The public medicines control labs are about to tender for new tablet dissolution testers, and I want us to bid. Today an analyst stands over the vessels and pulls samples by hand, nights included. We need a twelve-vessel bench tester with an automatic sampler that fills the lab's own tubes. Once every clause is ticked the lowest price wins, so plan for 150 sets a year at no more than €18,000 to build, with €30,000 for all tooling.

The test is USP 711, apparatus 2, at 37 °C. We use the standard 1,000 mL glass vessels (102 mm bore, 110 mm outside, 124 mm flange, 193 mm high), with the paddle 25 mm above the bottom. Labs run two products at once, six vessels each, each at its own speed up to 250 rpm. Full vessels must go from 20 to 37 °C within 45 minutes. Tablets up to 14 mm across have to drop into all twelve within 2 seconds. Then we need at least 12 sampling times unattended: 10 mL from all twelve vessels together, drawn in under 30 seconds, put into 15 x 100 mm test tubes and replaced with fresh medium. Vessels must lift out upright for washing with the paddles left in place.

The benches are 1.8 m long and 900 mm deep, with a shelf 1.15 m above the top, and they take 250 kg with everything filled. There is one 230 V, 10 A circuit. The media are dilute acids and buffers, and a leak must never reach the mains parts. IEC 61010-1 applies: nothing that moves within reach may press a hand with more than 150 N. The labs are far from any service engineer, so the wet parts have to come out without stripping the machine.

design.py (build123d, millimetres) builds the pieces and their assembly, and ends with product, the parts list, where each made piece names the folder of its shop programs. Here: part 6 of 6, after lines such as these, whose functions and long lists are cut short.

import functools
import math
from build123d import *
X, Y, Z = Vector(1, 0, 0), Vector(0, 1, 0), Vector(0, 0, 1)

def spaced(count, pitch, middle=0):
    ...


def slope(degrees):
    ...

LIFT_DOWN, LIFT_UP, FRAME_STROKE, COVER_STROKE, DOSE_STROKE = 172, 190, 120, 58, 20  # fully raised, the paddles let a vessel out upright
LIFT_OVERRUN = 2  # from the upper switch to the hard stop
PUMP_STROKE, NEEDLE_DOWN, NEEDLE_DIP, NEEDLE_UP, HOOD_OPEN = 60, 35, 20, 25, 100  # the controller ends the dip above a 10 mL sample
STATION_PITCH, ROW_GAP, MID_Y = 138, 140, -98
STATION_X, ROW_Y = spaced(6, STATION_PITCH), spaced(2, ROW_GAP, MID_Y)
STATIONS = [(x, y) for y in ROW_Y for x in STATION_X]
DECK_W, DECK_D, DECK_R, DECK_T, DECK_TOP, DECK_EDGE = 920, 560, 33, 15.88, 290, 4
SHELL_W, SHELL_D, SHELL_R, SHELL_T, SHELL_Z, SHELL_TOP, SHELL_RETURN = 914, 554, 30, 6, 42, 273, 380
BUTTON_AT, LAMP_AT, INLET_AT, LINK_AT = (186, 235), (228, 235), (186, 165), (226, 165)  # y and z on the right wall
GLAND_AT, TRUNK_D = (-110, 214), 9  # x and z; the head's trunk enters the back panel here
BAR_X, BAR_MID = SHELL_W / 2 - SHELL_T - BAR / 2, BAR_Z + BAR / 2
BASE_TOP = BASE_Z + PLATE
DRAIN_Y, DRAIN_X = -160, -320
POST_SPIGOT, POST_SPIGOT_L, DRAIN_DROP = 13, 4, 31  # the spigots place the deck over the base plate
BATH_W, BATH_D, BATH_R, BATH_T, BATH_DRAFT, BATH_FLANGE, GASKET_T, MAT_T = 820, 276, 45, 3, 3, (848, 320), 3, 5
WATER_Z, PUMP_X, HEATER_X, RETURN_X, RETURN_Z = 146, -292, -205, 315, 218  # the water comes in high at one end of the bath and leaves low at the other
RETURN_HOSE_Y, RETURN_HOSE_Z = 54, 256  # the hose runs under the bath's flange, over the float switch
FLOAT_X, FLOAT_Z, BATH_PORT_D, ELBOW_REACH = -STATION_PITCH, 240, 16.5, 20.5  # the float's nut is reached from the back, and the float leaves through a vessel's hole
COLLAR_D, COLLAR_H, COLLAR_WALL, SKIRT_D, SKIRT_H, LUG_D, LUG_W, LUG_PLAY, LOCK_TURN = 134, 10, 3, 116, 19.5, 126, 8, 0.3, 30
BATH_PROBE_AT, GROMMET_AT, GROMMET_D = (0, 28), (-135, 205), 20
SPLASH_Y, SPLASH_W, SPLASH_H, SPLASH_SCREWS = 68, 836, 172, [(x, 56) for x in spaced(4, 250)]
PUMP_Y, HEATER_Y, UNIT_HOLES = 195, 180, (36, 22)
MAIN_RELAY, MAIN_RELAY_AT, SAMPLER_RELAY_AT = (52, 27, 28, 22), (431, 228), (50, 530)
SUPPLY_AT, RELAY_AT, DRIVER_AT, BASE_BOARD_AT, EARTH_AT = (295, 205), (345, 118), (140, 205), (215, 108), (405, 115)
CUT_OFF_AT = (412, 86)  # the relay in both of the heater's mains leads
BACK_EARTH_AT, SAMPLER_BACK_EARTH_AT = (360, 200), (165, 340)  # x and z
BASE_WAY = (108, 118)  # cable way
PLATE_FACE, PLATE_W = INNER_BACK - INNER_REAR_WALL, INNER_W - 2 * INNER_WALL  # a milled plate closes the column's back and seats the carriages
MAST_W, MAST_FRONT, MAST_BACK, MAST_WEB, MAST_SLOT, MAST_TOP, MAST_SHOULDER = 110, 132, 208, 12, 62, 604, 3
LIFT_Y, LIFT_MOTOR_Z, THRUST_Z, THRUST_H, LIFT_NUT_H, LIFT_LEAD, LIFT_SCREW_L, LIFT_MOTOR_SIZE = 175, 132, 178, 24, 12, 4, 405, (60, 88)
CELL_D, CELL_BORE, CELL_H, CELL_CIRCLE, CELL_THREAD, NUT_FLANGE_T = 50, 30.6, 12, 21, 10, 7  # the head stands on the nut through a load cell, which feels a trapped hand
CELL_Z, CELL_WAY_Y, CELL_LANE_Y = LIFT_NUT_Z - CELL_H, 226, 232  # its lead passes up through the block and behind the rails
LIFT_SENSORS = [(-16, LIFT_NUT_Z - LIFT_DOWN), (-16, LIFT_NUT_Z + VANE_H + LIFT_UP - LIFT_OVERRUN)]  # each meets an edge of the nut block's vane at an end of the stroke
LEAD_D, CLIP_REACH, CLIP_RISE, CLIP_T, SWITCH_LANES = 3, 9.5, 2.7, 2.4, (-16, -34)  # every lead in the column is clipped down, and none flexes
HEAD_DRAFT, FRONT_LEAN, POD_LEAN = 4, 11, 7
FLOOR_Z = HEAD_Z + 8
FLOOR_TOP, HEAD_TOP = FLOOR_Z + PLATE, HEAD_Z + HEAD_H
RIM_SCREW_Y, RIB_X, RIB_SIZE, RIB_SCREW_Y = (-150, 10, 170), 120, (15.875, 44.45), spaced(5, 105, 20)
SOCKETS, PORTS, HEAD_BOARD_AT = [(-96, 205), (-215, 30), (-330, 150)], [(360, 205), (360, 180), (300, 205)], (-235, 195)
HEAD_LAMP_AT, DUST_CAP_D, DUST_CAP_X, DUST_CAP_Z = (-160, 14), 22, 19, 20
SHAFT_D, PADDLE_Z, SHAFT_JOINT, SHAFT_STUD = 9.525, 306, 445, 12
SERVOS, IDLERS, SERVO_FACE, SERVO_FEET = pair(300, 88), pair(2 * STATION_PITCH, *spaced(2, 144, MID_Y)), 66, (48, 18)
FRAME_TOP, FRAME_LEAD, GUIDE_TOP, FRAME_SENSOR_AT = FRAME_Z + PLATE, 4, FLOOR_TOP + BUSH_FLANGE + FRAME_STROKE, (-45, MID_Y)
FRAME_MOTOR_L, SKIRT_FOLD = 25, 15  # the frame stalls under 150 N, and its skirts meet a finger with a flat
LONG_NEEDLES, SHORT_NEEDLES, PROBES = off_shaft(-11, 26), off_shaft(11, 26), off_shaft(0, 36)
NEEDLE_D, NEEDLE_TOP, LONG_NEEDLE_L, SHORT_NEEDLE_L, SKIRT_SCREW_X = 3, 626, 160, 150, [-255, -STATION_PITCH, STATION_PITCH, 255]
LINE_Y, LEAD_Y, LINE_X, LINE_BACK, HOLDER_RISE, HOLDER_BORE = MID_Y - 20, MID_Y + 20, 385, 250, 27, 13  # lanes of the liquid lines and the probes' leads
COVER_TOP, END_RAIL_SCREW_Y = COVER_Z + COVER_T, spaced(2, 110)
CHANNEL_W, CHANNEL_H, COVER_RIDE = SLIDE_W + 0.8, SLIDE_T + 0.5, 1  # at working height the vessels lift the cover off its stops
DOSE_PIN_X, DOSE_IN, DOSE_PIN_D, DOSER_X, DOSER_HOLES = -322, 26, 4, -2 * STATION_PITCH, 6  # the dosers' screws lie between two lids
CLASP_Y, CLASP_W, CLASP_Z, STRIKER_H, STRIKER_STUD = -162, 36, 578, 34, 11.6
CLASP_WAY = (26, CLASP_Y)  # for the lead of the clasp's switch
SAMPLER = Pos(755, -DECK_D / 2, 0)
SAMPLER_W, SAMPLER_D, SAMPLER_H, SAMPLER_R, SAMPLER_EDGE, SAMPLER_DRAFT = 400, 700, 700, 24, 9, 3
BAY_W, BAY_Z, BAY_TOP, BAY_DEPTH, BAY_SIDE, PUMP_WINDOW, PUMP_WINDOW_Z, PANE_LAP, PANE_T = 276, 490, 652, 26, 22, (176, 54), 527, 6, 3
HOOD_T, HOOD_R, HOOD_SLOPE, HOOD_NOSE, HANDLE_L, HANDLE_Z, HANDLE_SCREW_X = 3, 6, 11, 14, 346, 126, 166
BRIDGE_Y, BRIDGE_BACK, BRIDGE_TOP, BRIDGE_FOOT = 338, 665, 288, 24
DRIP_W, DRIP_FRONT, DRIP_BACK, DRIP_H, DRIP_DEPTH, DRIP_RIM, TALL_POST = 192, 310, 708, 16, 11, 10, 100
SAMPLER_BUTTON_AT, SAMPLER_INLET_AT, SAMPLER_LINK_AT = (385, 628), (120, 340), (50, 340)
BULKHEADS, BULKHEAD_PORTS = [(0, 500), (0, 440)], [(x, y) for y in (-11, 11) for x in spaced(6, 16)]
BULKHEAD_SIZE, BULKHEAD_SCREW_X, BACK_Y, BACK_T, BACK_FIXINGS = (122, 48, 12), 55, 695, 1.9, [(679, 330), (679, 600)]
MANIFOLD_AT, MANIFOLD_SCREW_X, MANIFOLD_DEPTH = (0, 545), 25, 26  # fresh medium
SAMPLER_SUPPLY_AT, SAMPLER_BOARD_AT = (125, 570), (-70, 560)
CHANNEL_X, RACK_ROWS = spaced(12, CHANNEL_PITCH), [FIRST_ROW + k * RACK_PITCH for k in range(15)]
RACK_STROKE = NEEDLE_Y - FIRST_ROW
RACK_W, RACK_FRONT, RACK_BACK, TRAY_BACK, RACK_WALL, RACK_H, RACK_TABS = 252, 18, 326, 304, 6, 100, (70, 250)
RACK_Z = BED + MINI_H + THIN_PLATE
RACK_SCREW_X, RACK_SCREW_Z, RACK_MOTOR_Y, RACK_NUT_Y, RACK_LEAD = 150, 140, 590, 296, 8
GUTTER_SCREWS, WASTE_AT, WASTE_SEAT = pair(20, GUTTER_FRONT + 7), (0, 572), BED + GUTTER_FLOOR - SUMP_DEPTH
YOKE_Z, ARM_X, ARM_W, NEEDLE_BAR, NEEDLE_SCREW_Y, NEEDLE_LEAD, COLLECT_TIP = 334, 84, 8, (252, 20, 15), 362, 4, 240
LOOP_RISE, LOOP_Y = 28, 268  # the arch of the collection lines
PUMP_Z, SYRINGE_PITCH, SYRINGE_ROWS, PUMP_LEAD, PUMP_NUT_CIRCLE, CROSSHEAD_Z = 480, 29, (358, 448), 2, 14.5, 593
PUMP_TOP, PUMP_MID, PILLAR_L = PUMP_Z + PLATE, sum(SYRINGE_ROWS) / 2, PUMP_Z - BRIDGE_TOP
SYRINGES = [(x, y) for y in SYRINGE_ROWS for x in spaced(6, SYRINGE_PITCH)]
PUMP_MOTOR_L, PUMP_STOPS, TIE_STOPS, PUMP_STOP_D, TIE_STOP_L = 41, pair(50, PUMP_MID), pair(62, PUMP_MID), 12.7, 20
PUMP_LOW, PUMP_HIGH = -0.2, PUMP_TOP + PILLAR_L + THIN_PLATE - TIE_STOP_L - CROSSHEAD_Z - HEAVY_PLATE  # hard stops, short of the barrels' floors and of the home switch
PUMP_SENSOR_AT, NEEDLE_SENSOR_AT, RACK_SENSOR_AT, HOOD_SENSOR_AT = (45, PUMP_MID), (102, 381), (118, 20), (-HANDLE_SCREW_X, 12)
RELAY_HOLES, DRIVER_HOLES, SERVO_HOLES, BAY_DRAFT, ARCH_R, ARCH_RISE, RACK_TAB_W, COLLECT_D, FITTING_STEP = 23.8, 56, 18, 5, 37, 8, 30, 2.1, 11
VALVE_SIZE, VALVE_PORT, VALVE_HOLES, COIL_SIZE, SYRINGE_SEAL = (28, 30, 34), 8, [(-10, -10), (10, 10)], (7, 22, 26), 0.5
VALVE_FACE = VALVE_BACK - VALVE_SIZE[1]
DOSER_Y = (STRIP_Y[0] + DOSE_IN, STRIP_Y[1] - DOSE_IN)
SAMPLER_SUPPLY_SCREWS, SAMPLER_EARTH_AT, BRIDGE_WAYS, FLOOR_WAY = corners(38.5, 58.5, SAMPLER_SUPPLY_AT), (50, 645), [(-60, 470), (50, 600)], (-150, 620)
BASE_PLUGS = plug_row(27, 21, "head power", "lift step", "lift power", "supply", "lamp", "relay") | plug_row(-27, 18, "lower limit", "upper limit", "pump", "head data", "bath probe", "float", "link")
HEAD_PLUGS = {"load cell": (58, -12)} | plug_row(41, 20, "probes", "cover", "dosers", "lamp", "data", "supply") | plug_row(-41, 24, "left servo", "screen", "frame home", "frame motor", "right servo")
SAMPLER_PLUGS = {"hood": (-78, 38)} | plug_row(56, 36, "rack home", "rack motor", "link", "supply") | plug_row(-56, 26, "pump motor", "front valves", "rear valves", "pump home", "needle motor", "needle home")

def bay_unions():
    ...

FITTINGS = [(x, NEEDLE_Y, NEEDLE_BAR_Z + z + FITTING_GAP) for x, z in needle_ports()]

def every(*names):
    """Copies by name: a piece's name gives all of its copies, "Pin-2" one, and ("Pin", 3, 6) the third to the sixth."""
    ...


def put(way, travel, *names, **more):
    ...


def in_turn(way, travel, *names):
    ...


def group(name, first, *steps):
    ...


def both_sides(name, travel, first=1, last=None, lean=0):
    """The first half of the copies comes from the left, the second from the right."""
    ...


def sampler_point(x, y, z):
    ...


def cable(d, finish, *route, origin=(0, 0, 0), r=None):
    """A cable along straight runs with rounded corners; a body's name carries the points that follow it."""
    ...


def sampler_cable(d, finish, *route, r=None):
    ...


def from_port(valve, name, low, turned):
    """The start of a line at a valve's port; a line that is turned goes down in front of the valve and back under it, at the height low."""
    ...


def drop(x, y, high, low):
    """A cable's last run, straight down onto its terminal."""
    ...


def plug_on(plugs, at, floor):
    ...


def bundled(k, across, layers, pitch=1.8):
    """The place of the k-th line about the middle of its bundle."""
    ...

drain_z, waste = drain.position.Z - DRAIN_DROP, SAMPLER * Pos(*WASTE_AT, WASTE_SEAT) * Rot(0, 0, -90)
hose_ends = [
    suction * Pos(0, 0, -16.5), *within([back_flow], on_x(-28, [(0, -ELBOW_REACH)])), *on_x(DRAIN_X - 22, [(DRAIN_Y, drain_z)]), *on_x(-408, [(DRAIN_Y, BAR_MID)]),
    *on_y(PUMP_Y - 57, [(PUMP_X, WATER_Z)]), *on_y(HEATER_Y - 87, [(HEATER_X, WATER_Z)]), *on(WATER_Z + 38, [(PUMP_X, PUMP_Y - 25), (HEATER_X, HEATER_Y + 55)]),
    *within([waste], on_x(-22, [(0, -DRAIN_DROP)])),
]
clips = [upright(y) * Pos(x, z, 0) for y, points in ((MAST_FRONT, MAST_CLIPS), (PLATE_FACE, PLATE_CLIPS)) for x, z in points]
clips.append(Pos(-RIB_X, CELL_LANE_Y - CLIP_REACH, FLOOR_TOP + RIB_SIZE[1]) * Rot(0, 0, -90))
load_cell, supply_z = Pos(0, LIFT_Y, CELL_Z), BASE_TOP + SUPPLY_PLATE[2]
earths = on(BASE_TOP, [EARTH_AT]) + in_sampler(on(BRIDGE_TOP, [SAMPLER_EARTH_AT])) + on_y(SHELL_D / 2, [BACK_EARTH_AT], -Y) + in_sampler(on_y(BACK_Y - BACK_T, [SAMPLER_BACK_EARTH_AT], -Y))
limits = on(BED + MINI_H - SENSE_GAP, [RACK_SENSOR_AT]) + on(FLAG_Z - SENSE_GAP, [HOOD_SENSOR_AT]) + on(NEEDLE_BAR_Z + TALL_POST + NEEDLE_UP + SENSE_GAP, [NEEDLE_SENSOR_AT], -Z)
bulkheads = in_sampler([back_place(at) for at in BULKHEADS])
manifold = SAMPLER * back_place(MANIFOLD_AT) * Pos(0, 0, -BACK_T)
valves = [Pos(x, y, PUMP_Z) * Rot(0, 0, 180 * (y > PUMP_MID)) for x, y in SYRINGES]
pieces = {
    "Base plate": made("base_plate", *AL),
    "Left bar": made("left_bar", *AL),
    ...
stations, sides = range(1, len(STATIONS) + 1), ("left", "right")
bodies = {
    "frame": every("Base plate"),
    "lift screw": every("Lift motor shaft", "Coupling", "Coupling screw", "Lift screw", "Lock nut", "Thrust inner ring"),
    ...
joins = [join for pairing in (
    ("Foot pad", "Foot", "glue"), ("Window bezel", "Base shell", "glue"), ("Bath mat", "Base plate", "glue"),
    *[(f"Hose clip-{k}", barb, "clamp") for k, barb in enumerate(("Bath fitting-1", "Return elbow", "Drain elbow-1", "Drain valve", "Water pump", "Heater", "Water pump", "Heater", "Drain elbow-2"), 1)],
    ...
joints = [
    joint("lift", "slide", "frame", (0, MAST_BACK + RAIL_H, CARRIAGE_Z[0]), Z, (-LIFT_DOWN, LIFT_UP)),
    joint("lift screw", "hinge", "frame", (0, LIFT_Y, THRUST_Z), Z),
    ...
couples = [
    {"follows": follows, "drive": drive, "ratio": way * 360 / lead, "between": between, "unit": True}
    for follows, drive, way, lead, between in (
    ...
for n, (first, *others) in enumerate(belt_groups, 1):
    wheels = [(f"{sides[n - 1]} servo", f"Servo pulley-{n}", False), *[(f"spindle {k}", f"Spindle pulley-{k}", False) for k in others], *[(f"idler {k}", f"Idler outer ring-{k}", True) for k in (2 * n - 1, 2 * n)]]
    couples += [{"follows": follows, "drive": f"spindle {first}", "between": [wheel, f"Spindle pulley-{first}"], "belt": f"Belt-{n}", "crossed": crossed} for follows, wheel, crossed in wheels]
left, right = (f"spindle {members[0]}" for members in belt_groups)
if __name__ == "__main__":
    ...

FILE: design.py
    # The lift's trapezoidal screw locks itself; its screw's friction and its motor's detent hold the frame, and the plungers' seals the pump.
    # The lift stops and backs off when its load cell is 60 N off the head's running weight: with 20 ms at 20 mm/s on a hand of 75 N/mm, 90 N.
    # The frame's motor stalls at 105 N: with the frame's weight, 135 N down, and 75 N up on the skirts' folds (0.4 MPa on a finger). IEC 61010-1 allows 150 N.
    # The pump moves liquid at 1.2 mm/s (30 mL/min, 0.45 bar along a line) and only air at full speed; 1 bar and twelve seals take 740 N, or 0.26 N m on its ball screw.
    # It stalls at 1400 N, on its hard stops; a blocked channel opens its relief valve at 3 bar (125 N) and spills into the drip tray.
    drives = [
        {"joint": "lift", "by": ["Lift motor-1", "Lift motor shaft-1"], "rated": 800, "peak": 1600, "speed": 20},
        *[{"joint": name, "by": [f"Servo-{n}", f"Servo shaft-{n}"], "rated": 0.9, "peak": 2.4, "speed": 1800} for n, name in enumerate((left, right), 1)],
        {"joint": "sampling frame", "by": ["Frame motor-1", "Frame rotor-1"], "rated": 60, "peak": 105, "speed": 20},
        *[{"joint": f"{row} dosing", "by": [f"Doser-{n}", f"Doser rod-{n}"], "rated": 20, "peak": 30, "speed": 25} for n, row in enumerate(("front", "rear"), 1)],
        {"joint": "pump", "by": ["Pump motor-1", "Pump screw-1"], "rated": 800, "peak": 1400, "speed": 5},
        {"joint": "needles", "by": ["Needle motor-1", "Needle lead screw-1"], "rated": 150, "peak": 260, "speed": 30},
        {"joint": "rack", "by": ["Rack motor-1", "Rack screw-1"], "rated": 60, "peak": 120, "speed": 50},
    ]

    wall_way, screen_way = (Vector(0, -1, slope(lean)).normalized() for lean in (BATH_DRAFT, POD_LEAN))
    hood_way, bay_way = (Vector(0, -slope(lean), 1).normalized() for lean in (HOOD_SLOPE, BAY_DRAFT))
    through_back = [Z * 45, -X * 50, Y * 200]
    tester_order = [
        {"put": ["Base plate-1"]},
        put(Z, 60, "Heater relay", "Mains relay", "Lift driver", "Main relay-1", ("Standoff", 1, 4), "Earth washer-1", "Buffer"), put(Z, 60, "Earth tag-1"),
        put(Z, 60, ("Unit screw", 1, 8), "Earth screw-1"), *in_turn(Z, 60, "Base board", ("Board screw", 1, 4)), *in_turn(Z, 200, "Splash wall", "Splash screw"),
        group("circulator", "Circulator plate", put(Z, 100, "Water pump", "Heater"), put(Z, 100, "Circulator screw")), *in_turn(Z, 200, "@circulator", "Buffer screw"),
        put(-Y, 12, ("Hose clip", 5, 6)), put(Z, 20, ("Hose clip", 7, 8)),
        group("lift motor", "Lift motor plate", put(-Z, 50, "Lift motor", "Lift motor shaft"), put(-Z, 110, "Lift motor screw"), put(Z, 50, "Coupling")),
        group("thrust", "Thrust block", *[put(Z, 40, f"Thrust outer ring-{k}", f"Thrust inner ring-{k}") for k in (1, 2)], *in_turn(Z, 70, "Thrust cap", "Thrust screw", "Lift screw"), put(-Z, 40, "Lock nut")),
        group("lift nut", "Lift nut block", put(-Z, 50, "Load cell"), put(Z, 50, "Cell screw"), *in_turn(-Z, 50, "Lift nut", "Lift nut screw")),
        group("carriage plate", "Carriage plate", *in_turn(-Y, 20, ("Cable clip", 6, 7), ("Clip screw", 6, 7))),
        group("column", "Mast", put(-Z, 20, ("Dowel", 1, 2)), put(Y, 60, "Lift rail"), put(Y, 60, "Rail screw"), put(Z, 400, "Lift carriage"), put(Y, 120, "@lift motor"), put(Z, 500, "@thrust"),
              put(-Y, 40, "Web screw", ("Home switch", 1, 2)), put(-Y, 40, ("Switch nut", 7, 8), ("Cable clip", 1, 5)), put(-Y, 40, ("Clip screw", 1, 5)),
              put(Y, 70, "Coupling screw"), put(Z, 250, "@lift nut"), *in_turn(Z, 40, "Mast cap", "Mast cap screw"), put(Y, 40, "@carriage plate"), put(Y, 40, "Carriage screw", "Nut block screw"),
              put(-Y, 160, "Inner column"), *both_sides("Column screw", 30), put(Z, 20, ("Dowel", 3, 4))),
        put(Z, 260, "@column"), put(-Z, 70, "Mast screw"), put(Z, 600, "Column sleeve"), put(-Z, 70, "Sleeve screw"), *in_turn(Z, 260, "Column wiper", "Wiper washer", "Wiper screw"),
        *in_turn(-Z, 80, "Riser", "Cross bar", "Riser screw"), put(-X, 60, "Left bar"), put(X, 60, "Right bar"), *both_sides("Cross screw", 70),
        *in_turn(-Z, 90, ("Foot stem", 1, 5), ("Foot nut", 1, 5), ("Foot", 1, 5), ("Foot pad", 1, 5)), put(Z, 200, "Bath mat"),
        group("shell", "Base shell", put(Z, 200, "Window bezel"), put(Y, 20, "Back insert"), put(X, 50, "Power button-1", "Heating lamp", "Mains inlet-1", "Link socket-1"), put(-X, 50, "Button nut-1", "Lamp nut"),
              put(X, 30, ("Inlet screw", 1, 2), ("Link screw", 1, 4))),
        put(Z, 650, "@shell"), *both_sides("Shell screw", 40), put(-X, 80, "Drain valve"), put(X, 15, "Hose clip-4"),
        group("bath", "Bath", put(wall_way, 50, "Bath fitting-1", "Float switch"), put(Z, 220, "Drain fitting-1"), put(-wall_way, 60, ("Bath nut", 1, 2), "Return elbow"), put(wall_way, 30, "Bath nut-4"),
              *in_turn(-Z, 50, "Bath nut-3", "Drain elbow-1"), put(-wall_way, 20, "Hose clip-1"), put(-X, 15, ("Hose clip", 2, 3))),
        group("deck", "Deck", put(Z, 40, "Column flange", "Grommet"), *in_turn(-Z, 40, ("Ball plunger", 1, 12), "Lock pin", "Flange screw", "Bath gasket", "@bath"),
              put(-Z, 230, "Bath spacer", "Deck post"), *in_turn(-Z, 230, "Bath washer", "Bath screw")),
        {"put": ["@deck"], "path": [Z * 220, -Y * 600]}, put(-Z, 90, "Post screw"), put(Z, 180, "Bath probe"),
        group("supply", "Tester supply", *in_turn(-Z, 30, "Supply plate", "Tester supply screw")), {"put": ["@supply"], "path": through_back}, {"put": every("Supply plate screw"), "path": through_back},
        group("back panel", "Back panel", put(Y, 20, "Earth stud-1", "Cable gland"), *in_turn(-Y, 20, "Gland nut", "Earth washer-3", "Earth tag-3", "Earth nut-1")), *in_turn(Y, 40, "@back panel", "Back screw"),
        *[step for k in stations for step in (
            group(f"vessel {k}", f"Vessel collar-{k}", put(Z, 220, f"Vessel-{k}")), put(Z, 220, f"@vessel {k}", turn={"at": (*STATIONS[k - 1], DECK_TOP), "axis": Z, "angle": LOCK_TURN}))],
        *[step for k in stations for step in (
            group(f"rotor {k}", f"Spindle-{k}", put(-Z, 50, f"Spindle outer ring-{2 * k - 1}", f"Spindle inner ring-{2 * k - 1}"),
                  put(Z, 110, f"Bearing spacer-{k}"), put(Z, 90, f"Spindle outer ring-{2 * k}", f"Spindle inner ring-{2 * k}")),
            group(f"cartridge {k}", f"Cartridge-{k}", put(Z, 110, f"@rotor {k}"), put(Z, 80, f"Circlip-{k}"), put(-Z, 20, f"Lip seal-{k}")),
            group(f"paddle {k}", f"Paddle shaft-{k}", put(-Z, 30, f"Paddle blade-{k}")))],
        *[group(f"servo {k}", f"Servo bracket-{k}", put(-Z, 110, f"Servo-{k}", f"Servo shaft-{k}"), put(Z, 40, ("Servo screw", 4 * k - 3, 4 * k)), put(Z, 40, f"Servo pulley-{k}"), put(X, 70, f"Servo pulley screw-{k}")) for k in (1, 2)],
        group("frame", "Frame plate", put(Z, 40, "Guide shaft", "Frame screw", "Home flag", ("Line holder", 1, 6)), put(-Z, 40, "Guide screw"), put(Z, 190, "Sampling needle", "Refill needle", "Vessel probe"),
              put(-Y, 30, ("Needle screw", 1, 6), ("Needle screw", 13, 18)), put(Y, 30, ("Needle screw", 7, 12), ("Needle screw", 19, 24)), put(-Z, 30, "Tip filter"), put(Z, 20, "Needle coupler"),
              *in_turn(-Y, 30, "Frame skirt-1", ("Skirt screw", 1, 4)), *in_turn(Y, 30, "Frame skirt-2", ("Skirt screw", 5, 8))),
        group("cover", "Cover plate", *both_sides("End rail", 40), *both_sides("End rail screw", 50), put(Z, 50, "Doser", "Doser rod", "Striker"), put(Z, 50, "Slide pin"), put(-Z, 30, "Doser screw")),
        *[group(f"rod {k}", f"Cover rod-{k}", *in_turn(Z, 30, f"Rod washer-{k}", f"Rod screw-{k}")) for k in range(1, 5)],
        group("head", "Head floor", put(Z, 110, "Head rib", "Rod sleeve", "Data port", ("Standoff", 5, 8), "Home switch-3", ("Ball bush", 1, 2)), put(Z, 60, "Frame motor", "Frame rotor"),
              put(-Z, 30, ("Rod bush", 1, 4), ("Line holder", 7, 10)), put(Z, 30, ("Rod bush", 5, 8)),
              put(-Z, 100, "Rib screw", "Port screw", "Frame motor screw", "Switch nut-9", "Trunk socket", "Head socket", "Head lamp", "Clasp bracket"), put(-Z, 100, "Clasp bracket screw"), *in_turn(-Y, 120, "Clasp", "Clasp screw"),
              put(Z, 70, ("Bush screw", 1, 4), "Head board", "Cable clip-8"), put(Z, 70, ("Board screw", 5, 8), "Clip screw-8"),
              put(Z, 170, *[f"@cartridge {k}" for k in stations], "@servo 1", "@servo 2"), put(Z, 130, "Cartridge screw", "Bracket screw"), put(Z, 70, "Spindle pulley"), put(X, 40, "Pulley screw"),
              put(-Z, 260, "@frame"), *in_turn(Z, 30, "Stop washer", "Stop screw"), put(Z, 320, *[f"@rod {k}" for k in range(1, 5)]), *in_turn(-Z, 100, "@cover", "Cover screw", "Vessel lid"),
              put(Z, 130, "Idler post"), put(Z, 60, "Idler inner ring", "Idler outer ring"), *in_turn(Z, 60, "Idler washer", "Idler screw"), {"put": every("Belt"), "in_place": "wound"},
              put(Z, 380, "Upper shaft"), put(Z, 60, "Shaft clamp"), put(X, 40, "Clamp seat screw", "Clamp shaft screw"), put(-Z, 40, *[f"@paddle {k}" for k in stations])),
        put(Z, 400, "@head"), put(Z, 180, "Head screw"),
        group("head shell", "Head shell", {"put": ["Screen-1"], "path": [-screen_way * 8, -Z * 180]}, put(Z, 60, "Side post", "Middle post")),
        put(Z, 200, "@head shell"), *both_sides("Rim screw", 30, lean=slope(HEAD_DRAFT)),
        put(-Y, 50, "Dosing slide-1"), {"put": ["Dosing slide-2"], "path": [Y * 60, X * 900]}, *in_turn(Z, 40, "Dosing strip", "Strip screw"), put(-Z, 30, "Trunk plug", "Head plug"), put(X, 40, "Link plug-1"),
    ]
    sampler_steps = [
        put(-Z, 10, ("Clinch nut", 20, 21)), put(-Y, 10, ("Clinch nut", 22, 23)),
        put(Z, 40, "Gutter"), put(Z, 40, "Gutter screw", "Drain fitting-2"), *in_turn(-Z, 30, "Bath nut-5", "Drain elbow-2"), put(Y, 15, "Hose clip-9"),
        put(Z, 40, "Rack rail", "Floor grommet", ("Limit switch", 1, 2)), put(-Z, 30, ("Switch nut", 3, 4), "Foot pillar"),
        put(Z, 40, ("Switch nut", 1, 2), "Pillar screw", "Rack rail screw"), put(-Y, 120, "Rack carriage"), *in_turn(Z, 60, "Rack tray", "Tray screw", "Rack runner", "Runner screw", ("Ball plunger", 13, 14)),
        group("rack motor", "Rack motor bracket", put(Y, 340, "Rack motor", "Rack screw"), put(-Y, 330, ("Small motor screw", 1, 4))), *in_turn(Z, 70, "@rack motor", ("Rack bracket screw", 1, 2)),
        group("rack nut", "Rack nut bracket", *in_turn(Y, 30, "Rack nut", ("Small nut screw", 1, 4))),
        put(-Y, 330, "@rack nut"), put(Z, 60, ("Rack bracket screw", 3, 4)),
        group("yoke", "Yoke", put(-Z, 40, "Needle nut", ("Ball bush", 3, 4)), put(-Z, 40, ("Small nut screw", 5, 8), ("Bush screw", 5, 8)), put(Z, 20, "Needle flag")),
        group("crosshead", "Crosshead", *in_turn(-Z, 40, "Pump nut", "Pump nut screw"), *in_turn(Z, 40, ("Ball bush", 5, 6), ("Bush screw", 9, 12))),
        group("pump", "Pump plate", put(-Z, 220, "Pump motor", "Pump screw"), put(Z, 220, ("Pump shaft", 5, 6), "Pump stop", "Limit switch-3"), put(-Z, 80, "Pump motor screw", ("Pump plate screw", 5, 8), "Switch nut-6"),
              put(-Z, 70, "Valve"), put(Z, 220, "Valve screw", "Syringe seal", "Switch nut-5"), put(Z, 220, "Syringe barrel", "Syringe plunger"),
              *in_turn(Z, 130, "@crosshead", "Plunger screw", "Pump tie"), put(Z, 40, ("Pump foot screw", 5, 6), "Tie stop screw", "Home switch-4"), put(-Z, 20, "Switch nut-10")),
        group("bridge", "Bridge", put(Z, 10, ("Clinch nut", 1, 6)), put(-Z, 10, "Clinch nut-7", ("Small clinch nut", 1, 6)), put(X, 10, ("Clinch nut", 8, 11)), put(-X, 10, ("Clinch nut", 12, 15)), put(-Y, 10, ("Clinch nut", 24, 25)),
              put(-Z, 300, "Needle motor", "Needle lead screw"), put(Z, 120, ("Small motor screw", 5, 8), ("Pump shaft", 1, 4), "Main relay-2", "Sampler supply", ("Standoff", 9, 14), "Earth washer-2", "Bridge grommet"),
              put(-Z, 220, ("Pump foot screw", 1, 4), "Sampler supply screw"), put(Z, 40, ("Unit screw", 9, 10), "Earth tag-2"), put(Z, 210, "Sampler board", "Earth screw-2", "@yoke"),
              put(Z, 120, "Stop collar"), put(-Y, 40, "Collar screw"), put(Z, 210, ("Board screw", 9, 14), "Tray post"), *in_turn(Z, 120, "Drip tray", "Drip tray screw"), put(Y, 30, "Spout"),
              put(Z, 210, "@pump"), put(Z, 220, ("Pump plate screw", 1, 4))),
        put(Z, 120, "@bridge"), put(-Z, 60, "Bridge screw"),
        group("back", "Sampler back", put(X, 10, ("Clinch nut", 16, 17)), put(-X, 10, ("Clinch nut", 18, 19)), put(-Y, 30, ("Small clinch nut", 7, 16), "Medium manifold"),
              put(Y, 40, "Bulkhead", "Mains inlet-2", "Link socket-2"), put(Y, 40, "Bulkhead screw", "Sample union", "Refill union", ("Inlet screw", 3, 4), ("Link screw", 5, 8), "Earth stud-2", "Manifold screw"),
              *in_turn(-Y, 20, "Earth washer-4", "Earth tag-4", "Earth nut-2")),
        *in_turn(Y, 60, "@back", "Anchor screw"),
        *in_turn(-Z, 90, "Plinth", ("Foot stem", 6, 9), "Foot plate", ("Foot nut", 6, 9), ("Foot", 6, 9), ("Foot pad", 6, 9)),
        group("front", "Front panel", put(Y, 80, "Front stay", "Pump pane"), put(-Y, 80, "Ledge"), put(-Y, 60, "Cheek", "Valve cover insert"),
              {"put": every("Bay union"), "path": [bay_way * 15, -Y * 60]}, put(-bay_way, 20, "Union nut")),
        put(-Y, 140, "@front"), put(-Z, 30, "Stay screw"),  # the lines are connected now: the front valves through their window, the rear ones with top and sides open
        *in_turn(-Y, 30, "Valve cover", "Valve cover screw"),
        group("housing", "Housing", put(X, 50, "Power button-2"), put(-X, 50, "Button nut-2")), {"put": ["@housing"], "path": [Y * 80, Z * 620]}, *both_sides("Housing screw", 30),
        group("needle bar", "Needle bar", put(Z, 30, "Ferrule"), put(-Z, 70, "Collection needle", "Long collection needle"), put(Z, 40, "Needle fitting")),
        *in_turn(Z, 480, "@needle bar", "Needle bar screw"),
        group("rack front", "Rack front", put(-Y, 30, "Rack knob"), put(Y, 30, "Knob nut")),
        group("trough", "Waste trough", put(-Z, 20, "Trough nipple")),
        group("rack", "Rack side-1", put(X, 30, "Rack base", "Rack middle", "Rack top"), put(X, 30, "Rack side-2"), put(Y, 30, "Rack back"), put(-Y, 30, "@rack front"), put(Z, 120, "@trough", "Sample tube")),
        {"put": ["@rack"], "path": [Z * 4, -Y * 360]},
        group("hood", "Hood", *both_sides("Hood side", 30), *in_turn(-Y, 30, "Hood window", "Handle spacer", "Hood handle", "Handle screw"), put(Y, 30, "Hood washer", "Hood flag"), put(Y, 30, "Hood nut"),
              put(-hood_way, 30, "Hood strip"), put(hood_way, 30, "Hood sleeve"), put(hood_way, 30, "Hinge moving leaf", "Hinge fixed leaf"), put(hood_way, 30, "Hood screw")),
        {"put": ["@hood"], "path": [Z * 2, -Y * 320]}, put(Z, 60, "Ledge screw"), put(Y, 40, "Link plug-2"),
    ]
    order = [*tester_order, put(Z, 50, "Sampler floor"), *sampler_steps]

    # Rails. In each unit all 24 V passes the main relay, whose coil lies behind the latching power button: the button cuts every drive and the heater with no controller in between.
    # Tester: 230 V 10 A from its fused inlet feeds the supply (24 V 14.6 A) and, through both poles of the mains relay and then the triac relay, the heater (6.5 A, with its own
    #   thermostat and thermal fuse). Should the triac short, the button, the float switch and the controller (bath too warm, or no speed signal from the pump) each drop the mains relay.
    #   Base board, 24 V on a 23 A plug, and 5 V: fuse 5 A to the lift driver (3 A; step, direction, stall alarm, and an enable that a gate drops unless the head holds CLEAR low),
    #   and from it the lift motor (4.2 A a phase); fuse 15 A to the head's trunk (2 x 2.5 mm2, with RS-485 and CLEAR); resettable fuse 1.5 A to the pump (0.9 A); resettable fuse 0.2 A
    #   to both lift switches (normally closed, so that a broken lead stops the lift) and the float switch, which feeds the mains relay's coil, the triac relay's input, the lamp
    #   and an input on which the controller stops the pump and gives the low-water alarm; the bath probe.
    #   Head board, 24 V and 5 V: a 7.5 A fuse to each servo, which has its own driver and encoder and draws 4.5 A at peak torque and 300 rpm; frame motor (0.7 A); two dosers (0.2 A);
    #   resettable fuse 0.75 A to the frame's home switch, the red lamp and the screen (0.4 A), which has the USB ports; the clasp's switch, which must read "cover down" before the frame
    #   moves or the head comes down; the lift's load cell (5 V, 14 mA), read 1000 times a second; twelve vessel probes on 14 pins, fed through one multiplexer and sensed through another.
    #   RS-485 joins head, base and sampler.
    # Sampler: 230 V from its fused inlet feeds its supply (24 V 6.5 A). Sampler board, 24 V and 5 V: rack, needle and pump motors (1.5 A), each with its home switch;
    #   the needles' is at the top, and must be made before the rack moves; resettable fuse 1.5 A to two rows of valves (four outputs of 0.23 A a row);
    #   resettable fuse 0.2 A to the switches; the hood switch drops the enable of the three motors through a gate.
    live, neutral, earth, power, signal, ptfe, hose = "brown plastic", "blue plastic", "green plastic", "black rubber", "light grey plastic", "white plastic", "white silicone"
    base, head, board = plug_on(BASE_PLUGS, BASE_BOARD_AT, BASE_TOP), plug_on(HEAD_PLUGS, HEAD_BOARD_AT, FLOOR_TOP), plug_on(SAMPLER_PLUGS, SAMPLER_BOARD_AT, BRIDGE_TOP)
    wall, terminal_x, terminals, relay_top = SHELL_W / 2, SUPPLY_AT[0] + 99, supply_z + 16, BASE_TOP + 23
    inlet_x, heater_x, driver_x, tag, lane = wall - 24, HEATER_X + 27, DRIVER_AT[0] + 30, (EARTH_AT[0] + 4.5, EARTH_AT[1], BASE_TOP + 0.9), SPLASH_Y + 13
    (way_x, way_y), (trunk_x, trunk_z), (cut_x, cut_y), sensor_y, clipped_y = BASE_WAY, GLAND_AT, CUT_OFF_AT, MAST_FRONT - 5.6, MAST_FRONT - CLIP_RISE
    trunk_end, over_rib = (way_x, lane, trunk_z), clips[-1].position.Z + CLIP_RISE
    (main_x, main_y), main_top, plug_x = MAIN_RELAY_AT, BASE_TOP + MAIN_RELAY[2], {name: BASE_BOARD_AT[0] + x for name, (x, _) in BASE_PLUGS.items()}
    on_frame, under_head, lift_lead = FRAME_TOP + HOLDER_RISE, FLOOR_Z - HOLDER_RISE, LIFT_MOTOR_Z - LIFT_MOTOR_SIZE[1] + 6
    cables = [
        # Tester: mains
        cable(3, live, (inlet_x, 179, 170), *drop(terminal_x, 170, 170, terminals)),
        cable(3, neutral, (inlet_x, 193, 170), *drop(terminal_x, 194, 170, terminals)),
        cable(3, earth, (inlet_x, 186, 156), (418, 186, 156), (417, 140, 140), (428, tag[1], 110), (420, tag[1], 97), tag),
        cable(3, earth, tag, (434, tag[1], 99), (420, 160, 135), *drop(terminal_x, 182, 140, terminals)),
        cable(3, live, (inlet_x, 179, 163), (cut_x - 10, 179, 163), *drop(cut_x - 10, cut_y + 7, 150, main_top)),
        cable(3, live, *drop(cut_x - 10, cut_y - 7, 145, main_top)[::-1], *drop(RELAY_AT[0] + 13, RELAY_AT[1] + 13, 145, relay_top)),
        cable(3, live, *drop(RELAY_AT[0] + 13, RELAY_AT[1] - 13, 160, relay_top)[::-1], (320, 93, 160), (-150, 93, 160), (-150, 140, WATER_Z), (heater_x, 140, WATER_Z)),
        cable(3, neutral, (inlet_x, 193, 163), (cut_x, 193, 163), (cut_x, 165, 172), *drop(cut_x + 2, cut_y + 7, 160, main_top)),
        cable(3, neutral, *drop(cut_x + 2, cut_y - 7, 166, main_top)[::-1], (380, 93, 166), (-146, 93, 166), (-146, 150, WATER_Z), (heater_x, 150, WATER_Z)),
        cable(3, earth, tag, (432, tag[1] - 6, 99), (432, 93, 172), (-142, 93, 172), (-142, 160, WATER_Z), (heater_x, 160, WATER_Z)),
        cable(3, earth, tag, (422, tag[1] + 6, 100), (408, 132, 150), (BACK_EARTH_AT[0], 250, 230), (BACK_EARTH_AT[0], SHELL_D / 2 - 3, 222), earths[2].position + (0, -0.9, 4.5)),
        # Tester: base board
        cable(6, power, *drop(terminal_x, 252, 185, terminals)[::-1], *drop(main_x - 6, main_y - 10, 185, main_top)),
        cable(6, power, *drop(main_x - 6, main_y + 10, 148, main_top)[::-1], (plug_x["supply"], main_y + 10, 148), *base("supply", 148)),
        cable(4, signal, *drop(RELAY_AT[0] - 13, RELAY_AT[1], 140, relay_top)[::-1], *base("relay", 140)),
        cable(3, signal, *drop(cut_x + 12, cut_y - 3, 182, main_top)[::-1], *base("relay", 182)),
        cable(4, signal, (wall - 30, *BUTTON_AT), (400, *BUTTON_AT), (400, 210, 200), *drop(main_x + 5, main_y - 14, 200, main_top)),
        cable(4, signal, (wall - 22, *LAMP_AT), (plug_x["lamp"], *LAMP_AT), *base("lamp", LAMP_AT[1])),
        cable(4, signal, (wall - 12, *LINK_AT), (415, *LINK_AT), (415, LINK_AT[0], 195), *base("link", 195)),
        cable(4, signal, (driver_x, 170, 118), (driver_x + 15, 170, 118), (driver_x + 15, 170, 150), *base("lift step", 150)),
        cable(4, power, (driver_x, 215, 118), (driver_x + 15, 215, 118), (driver_x + 15, 215, 150), *base("lift power", 150)),
        cable(6, power, (DRIVER_AT[0], 170, BASE_TOP + 34), (DRIVER_AT[0], 170, 165), *drop(way_x + 3, way_y + 5, 165, lift_lead), (0, way_y + 5, lift_lead), (0, LIFT_Y - 26, lift_lead)),
        *[cable(LEAD_D, signal, (x, sensor_y, z - 2.5), (x, sensor_y, z - 22), *drop(down, clipped_y, z - 50, 70 - 5 * k), *drop(way_x - 7, way_y + 4 * k + 1, 130 + 6 * k, 70 - 5 * k)[::-1],
                *base(name, 130 + 6 * k)) for k, (name, (x, z), down) in enumerate(zip(("lower limit", "upper limit"), LIFT_SENSORS, SWITCH_LANES))],
        cable(4, power, (PUMP_X + 30, 175, WATER_Z), (-247, 175, WATER_Z), (-247, lane, 200), *base("pump", 200)),
        cable(4, signal, (FLOAT_X, 52, FLOAT_Z), (FLOAT_X, lane, FLOAT_Z), *base("float", FLOAT_Z)),
        cable(3, power, (0, BATH_PROBE_AT[1] + 4.5, DECK_TOP + 3), (0, 55, DECK_TOP + 3), (-139, 55, DECK_TOP + 3), (-139, 165, DECK_TOP + 3), *drop(-139, GROMMET_AT[1], DECK_TOP + 26, 228), (-139, lane, 228), *base("bath probe", 228)),
        # The trunk hangs behind the tester in a free loop, which is long enough for the whole lift; it parts into its power and data cores over the board
        cable(TRUNK_D, power, "lift", *drop(*SOCKETS[0], FLOOR_Z - 48, FLOOR_Z - 100), (trunk_x, 340, 470), "frame", (trunk_x, 420, 260), (trunk_x, 420, 120), *drop(trunk_x, 340, trunk_z, 120)[::-1],
              (trunk_x, lane, trunk_z), trunk_end),
        cable(7, power, trunk_end, (way_x + 25, lane, trunk_z), *base("head power", trunk_z - 10)),
        cable(4, signal, trunk_end, *base("head data", trunk_z)),
        cable(6, power, (wall + 48, *LINK_AT), (wall + 76, *LINK_AT), (wall + 76, 480, 100),
              *[sampler_point(SAMPLER_LINK_AT[0], y, z) for y, z in ((780, 100), (780, SAMPLER_LINK_AT[1]), (BACK_Y + 48, SAMPLER_LINK_AT[1]))]),
        # Head
        *[cable(5, signal, "lift", *drop(*at, high, FLOOR_Z + 16)[::-1], *head(name, high)) for at, name, high in zip(SOCKETS, ("data", "dosers", "probes"), (742, 735, 710))],
        cable(7, power, "lift", *drop(SOCKETS[0][0], SOCKETS[0][1] + 5, 732, FLOOR_Z + 16)[::-1], *head("supply", 732)),
        cable(LEAD_D, signal, "lift", (0, LIFT_Y + CELL_D / 2, CELL_Z + 3), *drop(0, CELL_WAY_Y, 440, CELL_Z + 3)[::-1], *drop(0, PLATE_FACE - CLIP_RISE, 620, 462)[::-1], *drop(0, CELL_WAY_Y, 680, 642)[::-1],
              *[(x, CELL_LANE_Y, over_rib) for x in (0, -RIB_X - 30)], *head("load cell", over_rib)),
        *[cable(6, power, "lift", *head(name, 722)[::-1], *via, (0.83 * x, 12, 722), (x, 12, FLOOR_TOP + 8), (x, y - 24.5, FLOOR_TOP + 8))
          for name, via, (x, y) in zip(("left servo", "right servo"), ([(-249, 125, 722)], [(-187, 100, 722), (249, 100, 722)]), SERVOS)],
        cable(5, power, "lift", *head("frame motor", 722)[::-1], (-211, 60, 722), (0, 60, 722), *[(0, y, FLOOR_TOP + FRAME_MOTOR_L - 6) for y in (-40, MID_Y + 17.2)]),
        cable(3, signal, "lift", *drop(*FRAME_SENSOR_AT, 695, FRAME_TOP + 51.5)[::-1], (-25, -50, 722), (-25, 45, 722), (-235, 45, 722), *head("frame home", 722)),
        cable(5, power, "lift", *head("screen", 714)[::-1], (-225, 22, 728), (-138, 22, 728), (-138, -200, 728), (-100, -228.5, 728), (-70, -228.5, 728)),
        *[cable(4, power, "lift", *drop(x, y, 724 + 5 * k, FLOOR_TOP + 20)[::-1], (138 + 5 * k, 150, 730), (138 + 5 * k, -200, 730), (100, -228.5, 730 - 6 * k), (70, -228.5, 730 - 6 * k)) for k, (x, y) in enumerate(PORTS)],
        cable(4, signal, "lift", *drop(*HEAD_LAMP_AT, 705, FLOOR_Z + 16)[::-1], (-170, 125, 705), *head("lamp", 705)),
        cable(4, signal, "lift", *drop(12, CLASP_Y, 636, CLASP_Z + 46)[::-1], *drop(*CLASP_WAY, 722, 644)[::-1], (CLASP_WAY[0], 52, 722), (-256, 52, 722), *head("cover", 722)),
        *[cable(1.6, signal, "sampling frame", *drop(x, y, on_frame + shift.Z, FRAME_TOP + 10)[::-1], (x, LEAD_Y + shift.Y, on_frame + shift.Z), Vector(-LINE_X, LEAD_Y, on_frame) + shift, Vector(-LINE_X, -30, 590) + shift,
                "lift", *[Vector(-LINE_X, y, z) + shift for y, z in ((35, under_head), (90, under_head), (150, 570))], Vector(*SOCKETS[2], 570) + shift, Vector(*SOCKETS[2], FLOOR_Z - 48) + bundled(k % 3, 3, 1))
          for k, (x, y) in enumerate(PROBES) for shift in [bundled(k, 3, 4)]],
        *[cable(4, signal, "cover", *drop(DOSER_X + 5, y, 516, COVER_TOP + 16)[::-1], *via, (SOCKETS[1][0] + dx, SOCKETS[1][1], 520), "lift", (SOCKETS[1][0] + dx, SOCKETS[1][1], FLOOR_Z - 48))
          for y, dx, via in zip(DOSER_Y, (2.2, -2.2), ([(-378, DOSER_Y[0], 516), (-378, 45, 516)], []))],
        # Bath water
        cable(14, hose, (PUMP_X, 47, WATER_Z - 1), (PUMP_X, PUMP_Y - 53, WATER_Z)),
        cable(14, hose, (HEATER_X, 97, WATER_Z), (HEATER_X, RETURN_HOSE_Y, WATER_Z), *[(x, RETURN_HOSE_Y, RETURN_HOSE_Z) for x in (HEATER_X, RETURN_X - 150)], *[hose_ends[1].position + X * dx for dx in (-30, 4)]),
        cable(14, hose, *drop(PUMP_X, PUMP_Y - 25, 250, WATER_Z + 34)[::-1], *drop(HEATER_X, HEATER_Y + 55, 250, WATER_Z + 31)),
        cable(14, hose, (DRAIN_X - 18, DRAIN_Y, drain_z), (DRAIN_X - 40, DRAIN_Y, drain_z), (-390, DRAIN_Y, BAR_MID), (-412, DRAIN_Y, BAR_MID)),
    ]

    inlet_y, inlet_z, terminal_y, terminals, tag = BACK_Y - 24, SAMPLER_INLET_AT[1], SAMPLER_SUPPLY_AT[1] + 71, BRIDGE_TOP + 16, (SAMPLER_EARTH_AT[0] + 4.5, SAMPLER_EARTH_AT[1], BRIDGE_TOP + 0.9)
    (front_x, front_y), (rear_x, rear_y), (back_x, back_z), under_valves = *BRIDGE_WAYS, SAMPLER_BACK_EARTH_AT, PUMP_Z - VALVE_SIZE[2] - COIL_SIZE[2]
    (main_x, main_y), main_top, beside = SAMPLER_RELAY_AT, BRIDGE_TOP + MAIN_RELAY[2], DRIP_W / 2 + 32  # leads come down beside the drip tray
    cables += [
        # Sampler: mains and board
        *[sampler_cable(3, core, (x, inlet_y, inlet_z + 4), *drop(x, terminal_y, inlet_z + 4, terminals)) for core, x in ((live, 127), (neutral, 113))],
        sampler_cable(3, earth, (120, inlet_y, inlet_z - 8), (120, 655, inlet_z - 8), (70, 657, inlet_z - 12), (70, tag[1], BRIDGE_TOP + 3), tag),
        sampler_cable(3, earth, tag, (68, tag[1] - 6, BRIDGE_TOP + 4), (68, terminal_y, 325), *drop(100, terminal_y, 325, terminals)),
        sampler_cable(3, earth, tag, (72, tag[1] + 6, BRIDGE_TOP + 4), (90, 662, 312), (back_x, 680, 310), (back_x, BACK_Y - 5, 320), (back_x, BACK_Y - BACK_T - 0.9, back_z - 4.5)),
        sampler_cable(5, power, *drop(155, terminal_y, 368, terminals)[::-1], *drop(main_x + 6, main_y + 10, 368, main_top)),
        sampler_cable(5, power, *drop(main_x - 6, main_y + 10, 360, main_top)[::-1], *board("supply", 360)),
        sampler_cable(4, signal, (SAMPLER_LINK_AT[0], BACK_Y - 12, SAMPLER_LINK_AT[1]), (SAMPLER_LINK_AT[0], 655, SAMPLER_LINK_AT[1]), *board("link", SAMPLER_LINK_AT[1])),
        sampler_cable(4, signal, (SAMPLER_W / 2 - 30, *SAMPLER_BUTTON_AT), (145, *SAMPLER_BUTTON_AT), (145, main_y - 10, 355), *drop(main_x, main_y - 10, 355, main_top)),
        sampler_cable(5, power, *drop(RACK_SCREW_X, RACK_MOTOR_Y + 42, 240, RACK_SCREW_Z + 17.2)[::-1], *drop(rear_x + 5, rear_y, 334, 240)[::-1], *board("rack motor", 334)),
        *[sampler_cable(3, signal, *drop(x, y, limit.position.Z - 30, 68), (x * 0.6, y, 68), (x * 0.7, 100, 68), (x * 0.7, 480, 68), *drop(FLOOR_WAY[0] + dy, FLOOR_WAY[1], 255 + dy, 68)[::-1],
                        *drop(rear_x - 5, rear_y + dy, 322 + dy, 255 + dy)[::-1], *board(name, 322 + dy)) for name, limit, (x, y), dy in zip(("rack home", "hood"), limits, (RACK_SENSOR_AT, HOOD_SENSOR_AT), (-3, 3))],
        sampler_cable(5, power, (0, NEEDLE_SCREW_Y - 17.2, 251.7), (0, 318, 251.7), (front_x, 318, 251.7), *drop(front_x - 3, front_y - 4, 335, 251.7)[::-1], *board("needle motor", 335)),
        sampler_cable(3, signal, *drop(*NEEDLE_SENSOR_AT, 520, limits[2].position.Z + 30)[::-1], (beside + 6, NEEDLE_SENSOR_AT[1], 520), (beside + 6, 480, 345), *board("needle home", 345)),
        sampler_cable(5, power, *[(x, PUMP_MID, PUMP_Z - PUMP_MOTOR_L + 6) for x in (-24.2, -140)], *board("pump motor", PUMP_Z - 50)),
        sampler_cable(3, signal, (PUMP_SENSOR_AT[0], PUMP_MID + 2.5, 690), (PUMP_SENSOR_AT[0], 490, 690), *drop(8 - beside, 490, 520, 358), *board("pump home", 358)),
        # The waste hose goes on to the user's can under the bench
        sampler_cable(14, hose, *[(WASTE_AT[0], y, WASTE_SEAT - DRAIN_DROP) for y in (WASTE_AT[1] + 18, SAMPLER_D + 60)], (WASTE_AT[0], SAMPLER_D + 130, 7), (WASTE_AT[0], SAMPLER_D + 180, 7)),
    ]

    # Each row of valves hangs on one five-core lead that loops from manifold to manifold.
    for name, y, way in zip(("front valves", "rear valves"), SYRINGE_ROWS, (1, -1)):
        row, coils = spaced(6, SYRINGE_PITCH, -way * COIL_SIZE[0] / 2), y + way * (VALVE_FACE + COIL_SIZE[1])
        lane, levels = coils + way * 16, (under_valves + 4, under_valves + 9)
        cables.append(sampler_cable(LEAD_D, signal, *[(*at, levels[1]) for at in ((row[0], coils), (row[0], lane), (-beside - 5, lane))], (-beside - 5, 484 - 5 * way, 345), *board(name, 345)))
        cables += [sampler_cable(LEAD_D, signal, *[(*at, levels[k % 2]) for at in ((a, coils), (a, lane), (b, lane), (b, coils))]) for k, (a, b) in enumerate(zip(row, row[1:]))]

    # Twelve channels of 1.6 PTFE tube: sampling needle, valve, bay union, collection needle; and fresh medium from the manifold, through the valve, to the refill needle.
    # The bundle is clamped on the frame and under the head, with a loop between them, and hangs behind the column; the bottle of medium and its tube are the user's.
    channels = sorted(range(len(SYRINGES)), key=lambda k: SYRINGES[k])

    for kind, (name, needles, bulkhead) in enumerate(zip(("sample", "refill"), (LONG_NEEDLES, SHORT_NEEDLES), bulkheads)):
        for k, ((x, y), (u, v)) in enumerate(zip(needles, BULKHEAD_PORTS)):
            shift, union, entry = bundled(k + len(needles) * kind, 4, 6), (bulkhead * Pos(u, v, BULKHEAD_SIZE[2])).position, min(x, STATION_X[-1] - 5)
            z = on_frame + shift.Z
            cables.append(cable(1.6, ptfe, "sampling frame", *drop(x, y, NEEDLE_TOP + 20, NEEDLE_TOP)[::-1], *[(entry, y, NEEDLE_TOP + 20)] * (entry < x), (entry, LINE_Y + shift.Y, z), Vector(LINE_X, LINE_Y, on_frame) + shift, Vector(LINE_X, -50, 590) + shift,
                                "lift", *[Vector(*p, under_head) + shift for p in ((LINE_X, 35), (LINE_X, LINE_BACK), (120, LINE_BACK), (120, 300), (45, 300))], Vector(45, 310, 560) + shift,
                                "frame", *[Vector(p) + shift for p in ((45, 400, 300), (45, 400, 60), (610, 520, 60), (610, 520, 370))], union + Y * 60, union + Y * 14))
            start = from_port(valves[k], name, under_valves - 4, SYRINGES[k][1] < PUMP_MID)
            cables.append(sampler_cable(1.6, ptfe, *start, (start[-1].X, 520, start[-1].Z), *[union - SAMPLER.position - Y * dy for dy in (45, 12)]))
    for valve, (u, v) in zip(valves, BULKHEAD_PORTS):
        start, outlet = from_port(valve, "medium", under_valves - 8, valve.position.Y < PUMP_MID), (manifold * Pos(u, v, -MANIFOLD_DEPTH)).position - SAMPLER.position
        cables.append(sampler_cable(1.6, ptfe, *start, (start[-1].X, 520, start[-1].Z), outlet - Y * 25, outlet))

    # Each collection line arches out of the bay in a loop that has slack for the needle bar's whole stroke.
    for k, union, (x, y, z) in zip(channels, bay_unions(), FITTINGS):
        rear, (under, over) = SYRINGES[k][1] > PUMP_MID, [(union * Pos(0, 0, end)).position for end in (-8, 13)]
        start = from_port(valves[k], "collect", under_valves - 12, rear)
        cables.append(sampler_cable(1.6, ptfe, *start, (under.X, under.Y, start[-1].Z) if rear else start[-1] - Y * 16, under - bay_way * 10, under))
        cables.append(sampler_cable(1.6, ptfe, over, over + bay_way * LOOP_RISE, ((over.X + x) / 2, LOOP_Y + 8, over.Z + LOOP_RISE), (x, LOOP_Y, BAY_Z - 20), "needles", *drop(x, y, z + 50, z + 32), r=20))

    product = {
        "name": "Automated twelve-vessel dissolution tester with sampling workstation",
        "yearly": 150,
        "pieces": pieces, "bodies": bodies, "joins": joins, "joints": joints, "couples": couples, "drives": drives, "cables": cables, "order": order,
        "stops": [
            {"joint": "lift", "at": LIFT_UP, "between": ["Lift nut block-1", "Mast cap-1"]},
            {"joint": "cover", "at": 0, "between": ["Rod washer-1", "Rod sleeve-1"]},
            {"joint": "cover", "at": COVER_STROKE, "between": ["Striker-1", "Clasp-1"]},
            {"joint": "hood", "at": 0, "between": ["Hood window-1", "Plinth-1"]},
            {"joint": "sampling frame", "at": -FRAME_STROKE, "between": ["Stop washer-1", "Ball bush-1"]},
            {"joint": "needles", "at": NEEDLE_UP, "between": ["Ball bush-3", "Stop collar-1"]},
            {"joint": "pump", "at": PUMP_LOW, "between": ["Crosshead-1", "Pump stop-1"]},
            {"joint": "pump", "at": PUMP_HIGH, "between": ["Crosshead-1", "Tie stop screw-1"]},
        ],
        "tools": [
            {"on": "Paddle blade-1", "at": (*STATIONS[0], PADDLE_Z), "payload_kg": 0.1},
            {"on": "Sampling needle-1", "at": (*LONG_NEEDLES[0], NEEDLE_TOP - LONG_NEEDLE_L), "payload_kg": 0.1},
            {"on": "Rack base-1", "at": sampler_point(0, RACK_ROWS[7], RACK_Z + RACK_H), "payload_kg": 1.8},
        ],
        "show": [  # the paddles turn clockwise from above, which tightens their threads
            {"move": {"lift": LIFT_UP - LIFT_OVERRUN}, "seconds": 0.8},
            {"move": {"lift": -LIFT_DOWN, "cover": COVER_RIDE}, "seconds": 1.4},
            {"move": {"front dosing": DOSE_STROKE, "rear dosing": DOSE_STROKE, left: -360, right: -360}, "seconds": 0.6, "steady": True},
            {"move": {"sampling frame": -FRAME_STROKE, "rack": RACK_STROKE, left: -1080, right: -1080}, "seconds": 1.2, "steady": True},
            {"move": {"pump": PUMP_STROKE, "needles": -NEEDLE_DIP, left: -1620, right: -1620}, "seconds": 0.9, "steady": True},
            {"move": {"pump": 0, "sampling frame": 0, left: -2160, right: -2160}, "seconds": 0.9, "steady": True},
            {"move": {"needles": NEEDLE_UP}, "seconds": 0.4},
            {"move": {"rack": 0, "lift": 0, "cover": 0, "front dosing": 0, "rear dosing": 0}, "seconds": 1},
            {"move": {"hood": HOOD_OPEN}, "seconds": 0.6},
        ],
        "carries": [{"on": every("Bath"), "newtons": 200}, {"on": every("Vessel"), "newtons": 120}],  # the bath's water and twelve litres of medium
        "spec": {
            "grams": 155000,
            "volts": 230, "watts": 2000, "hot": {"Heater-1": 45, "Heating lamp-1": 35},
            "flows": [
                {"of": "water", "bar": 1, "in": (*SHORT_NEEDLES[0], NEEDLE_TOP - 1), "out": (*SHORT_NEEDLES[0], NEEDLE_TOP - SHORT_NEEDLE_L + 1), "bore": 1},
                *[{"of": "water", "bar": 1, "in": sampler_point(x, y, z + 31), "out": sampler_point(x, y, COLLECT_TIP + 1), "bore": 0.8} for x, y, z in FITTINGS[:2]],
            ],
        },
    }
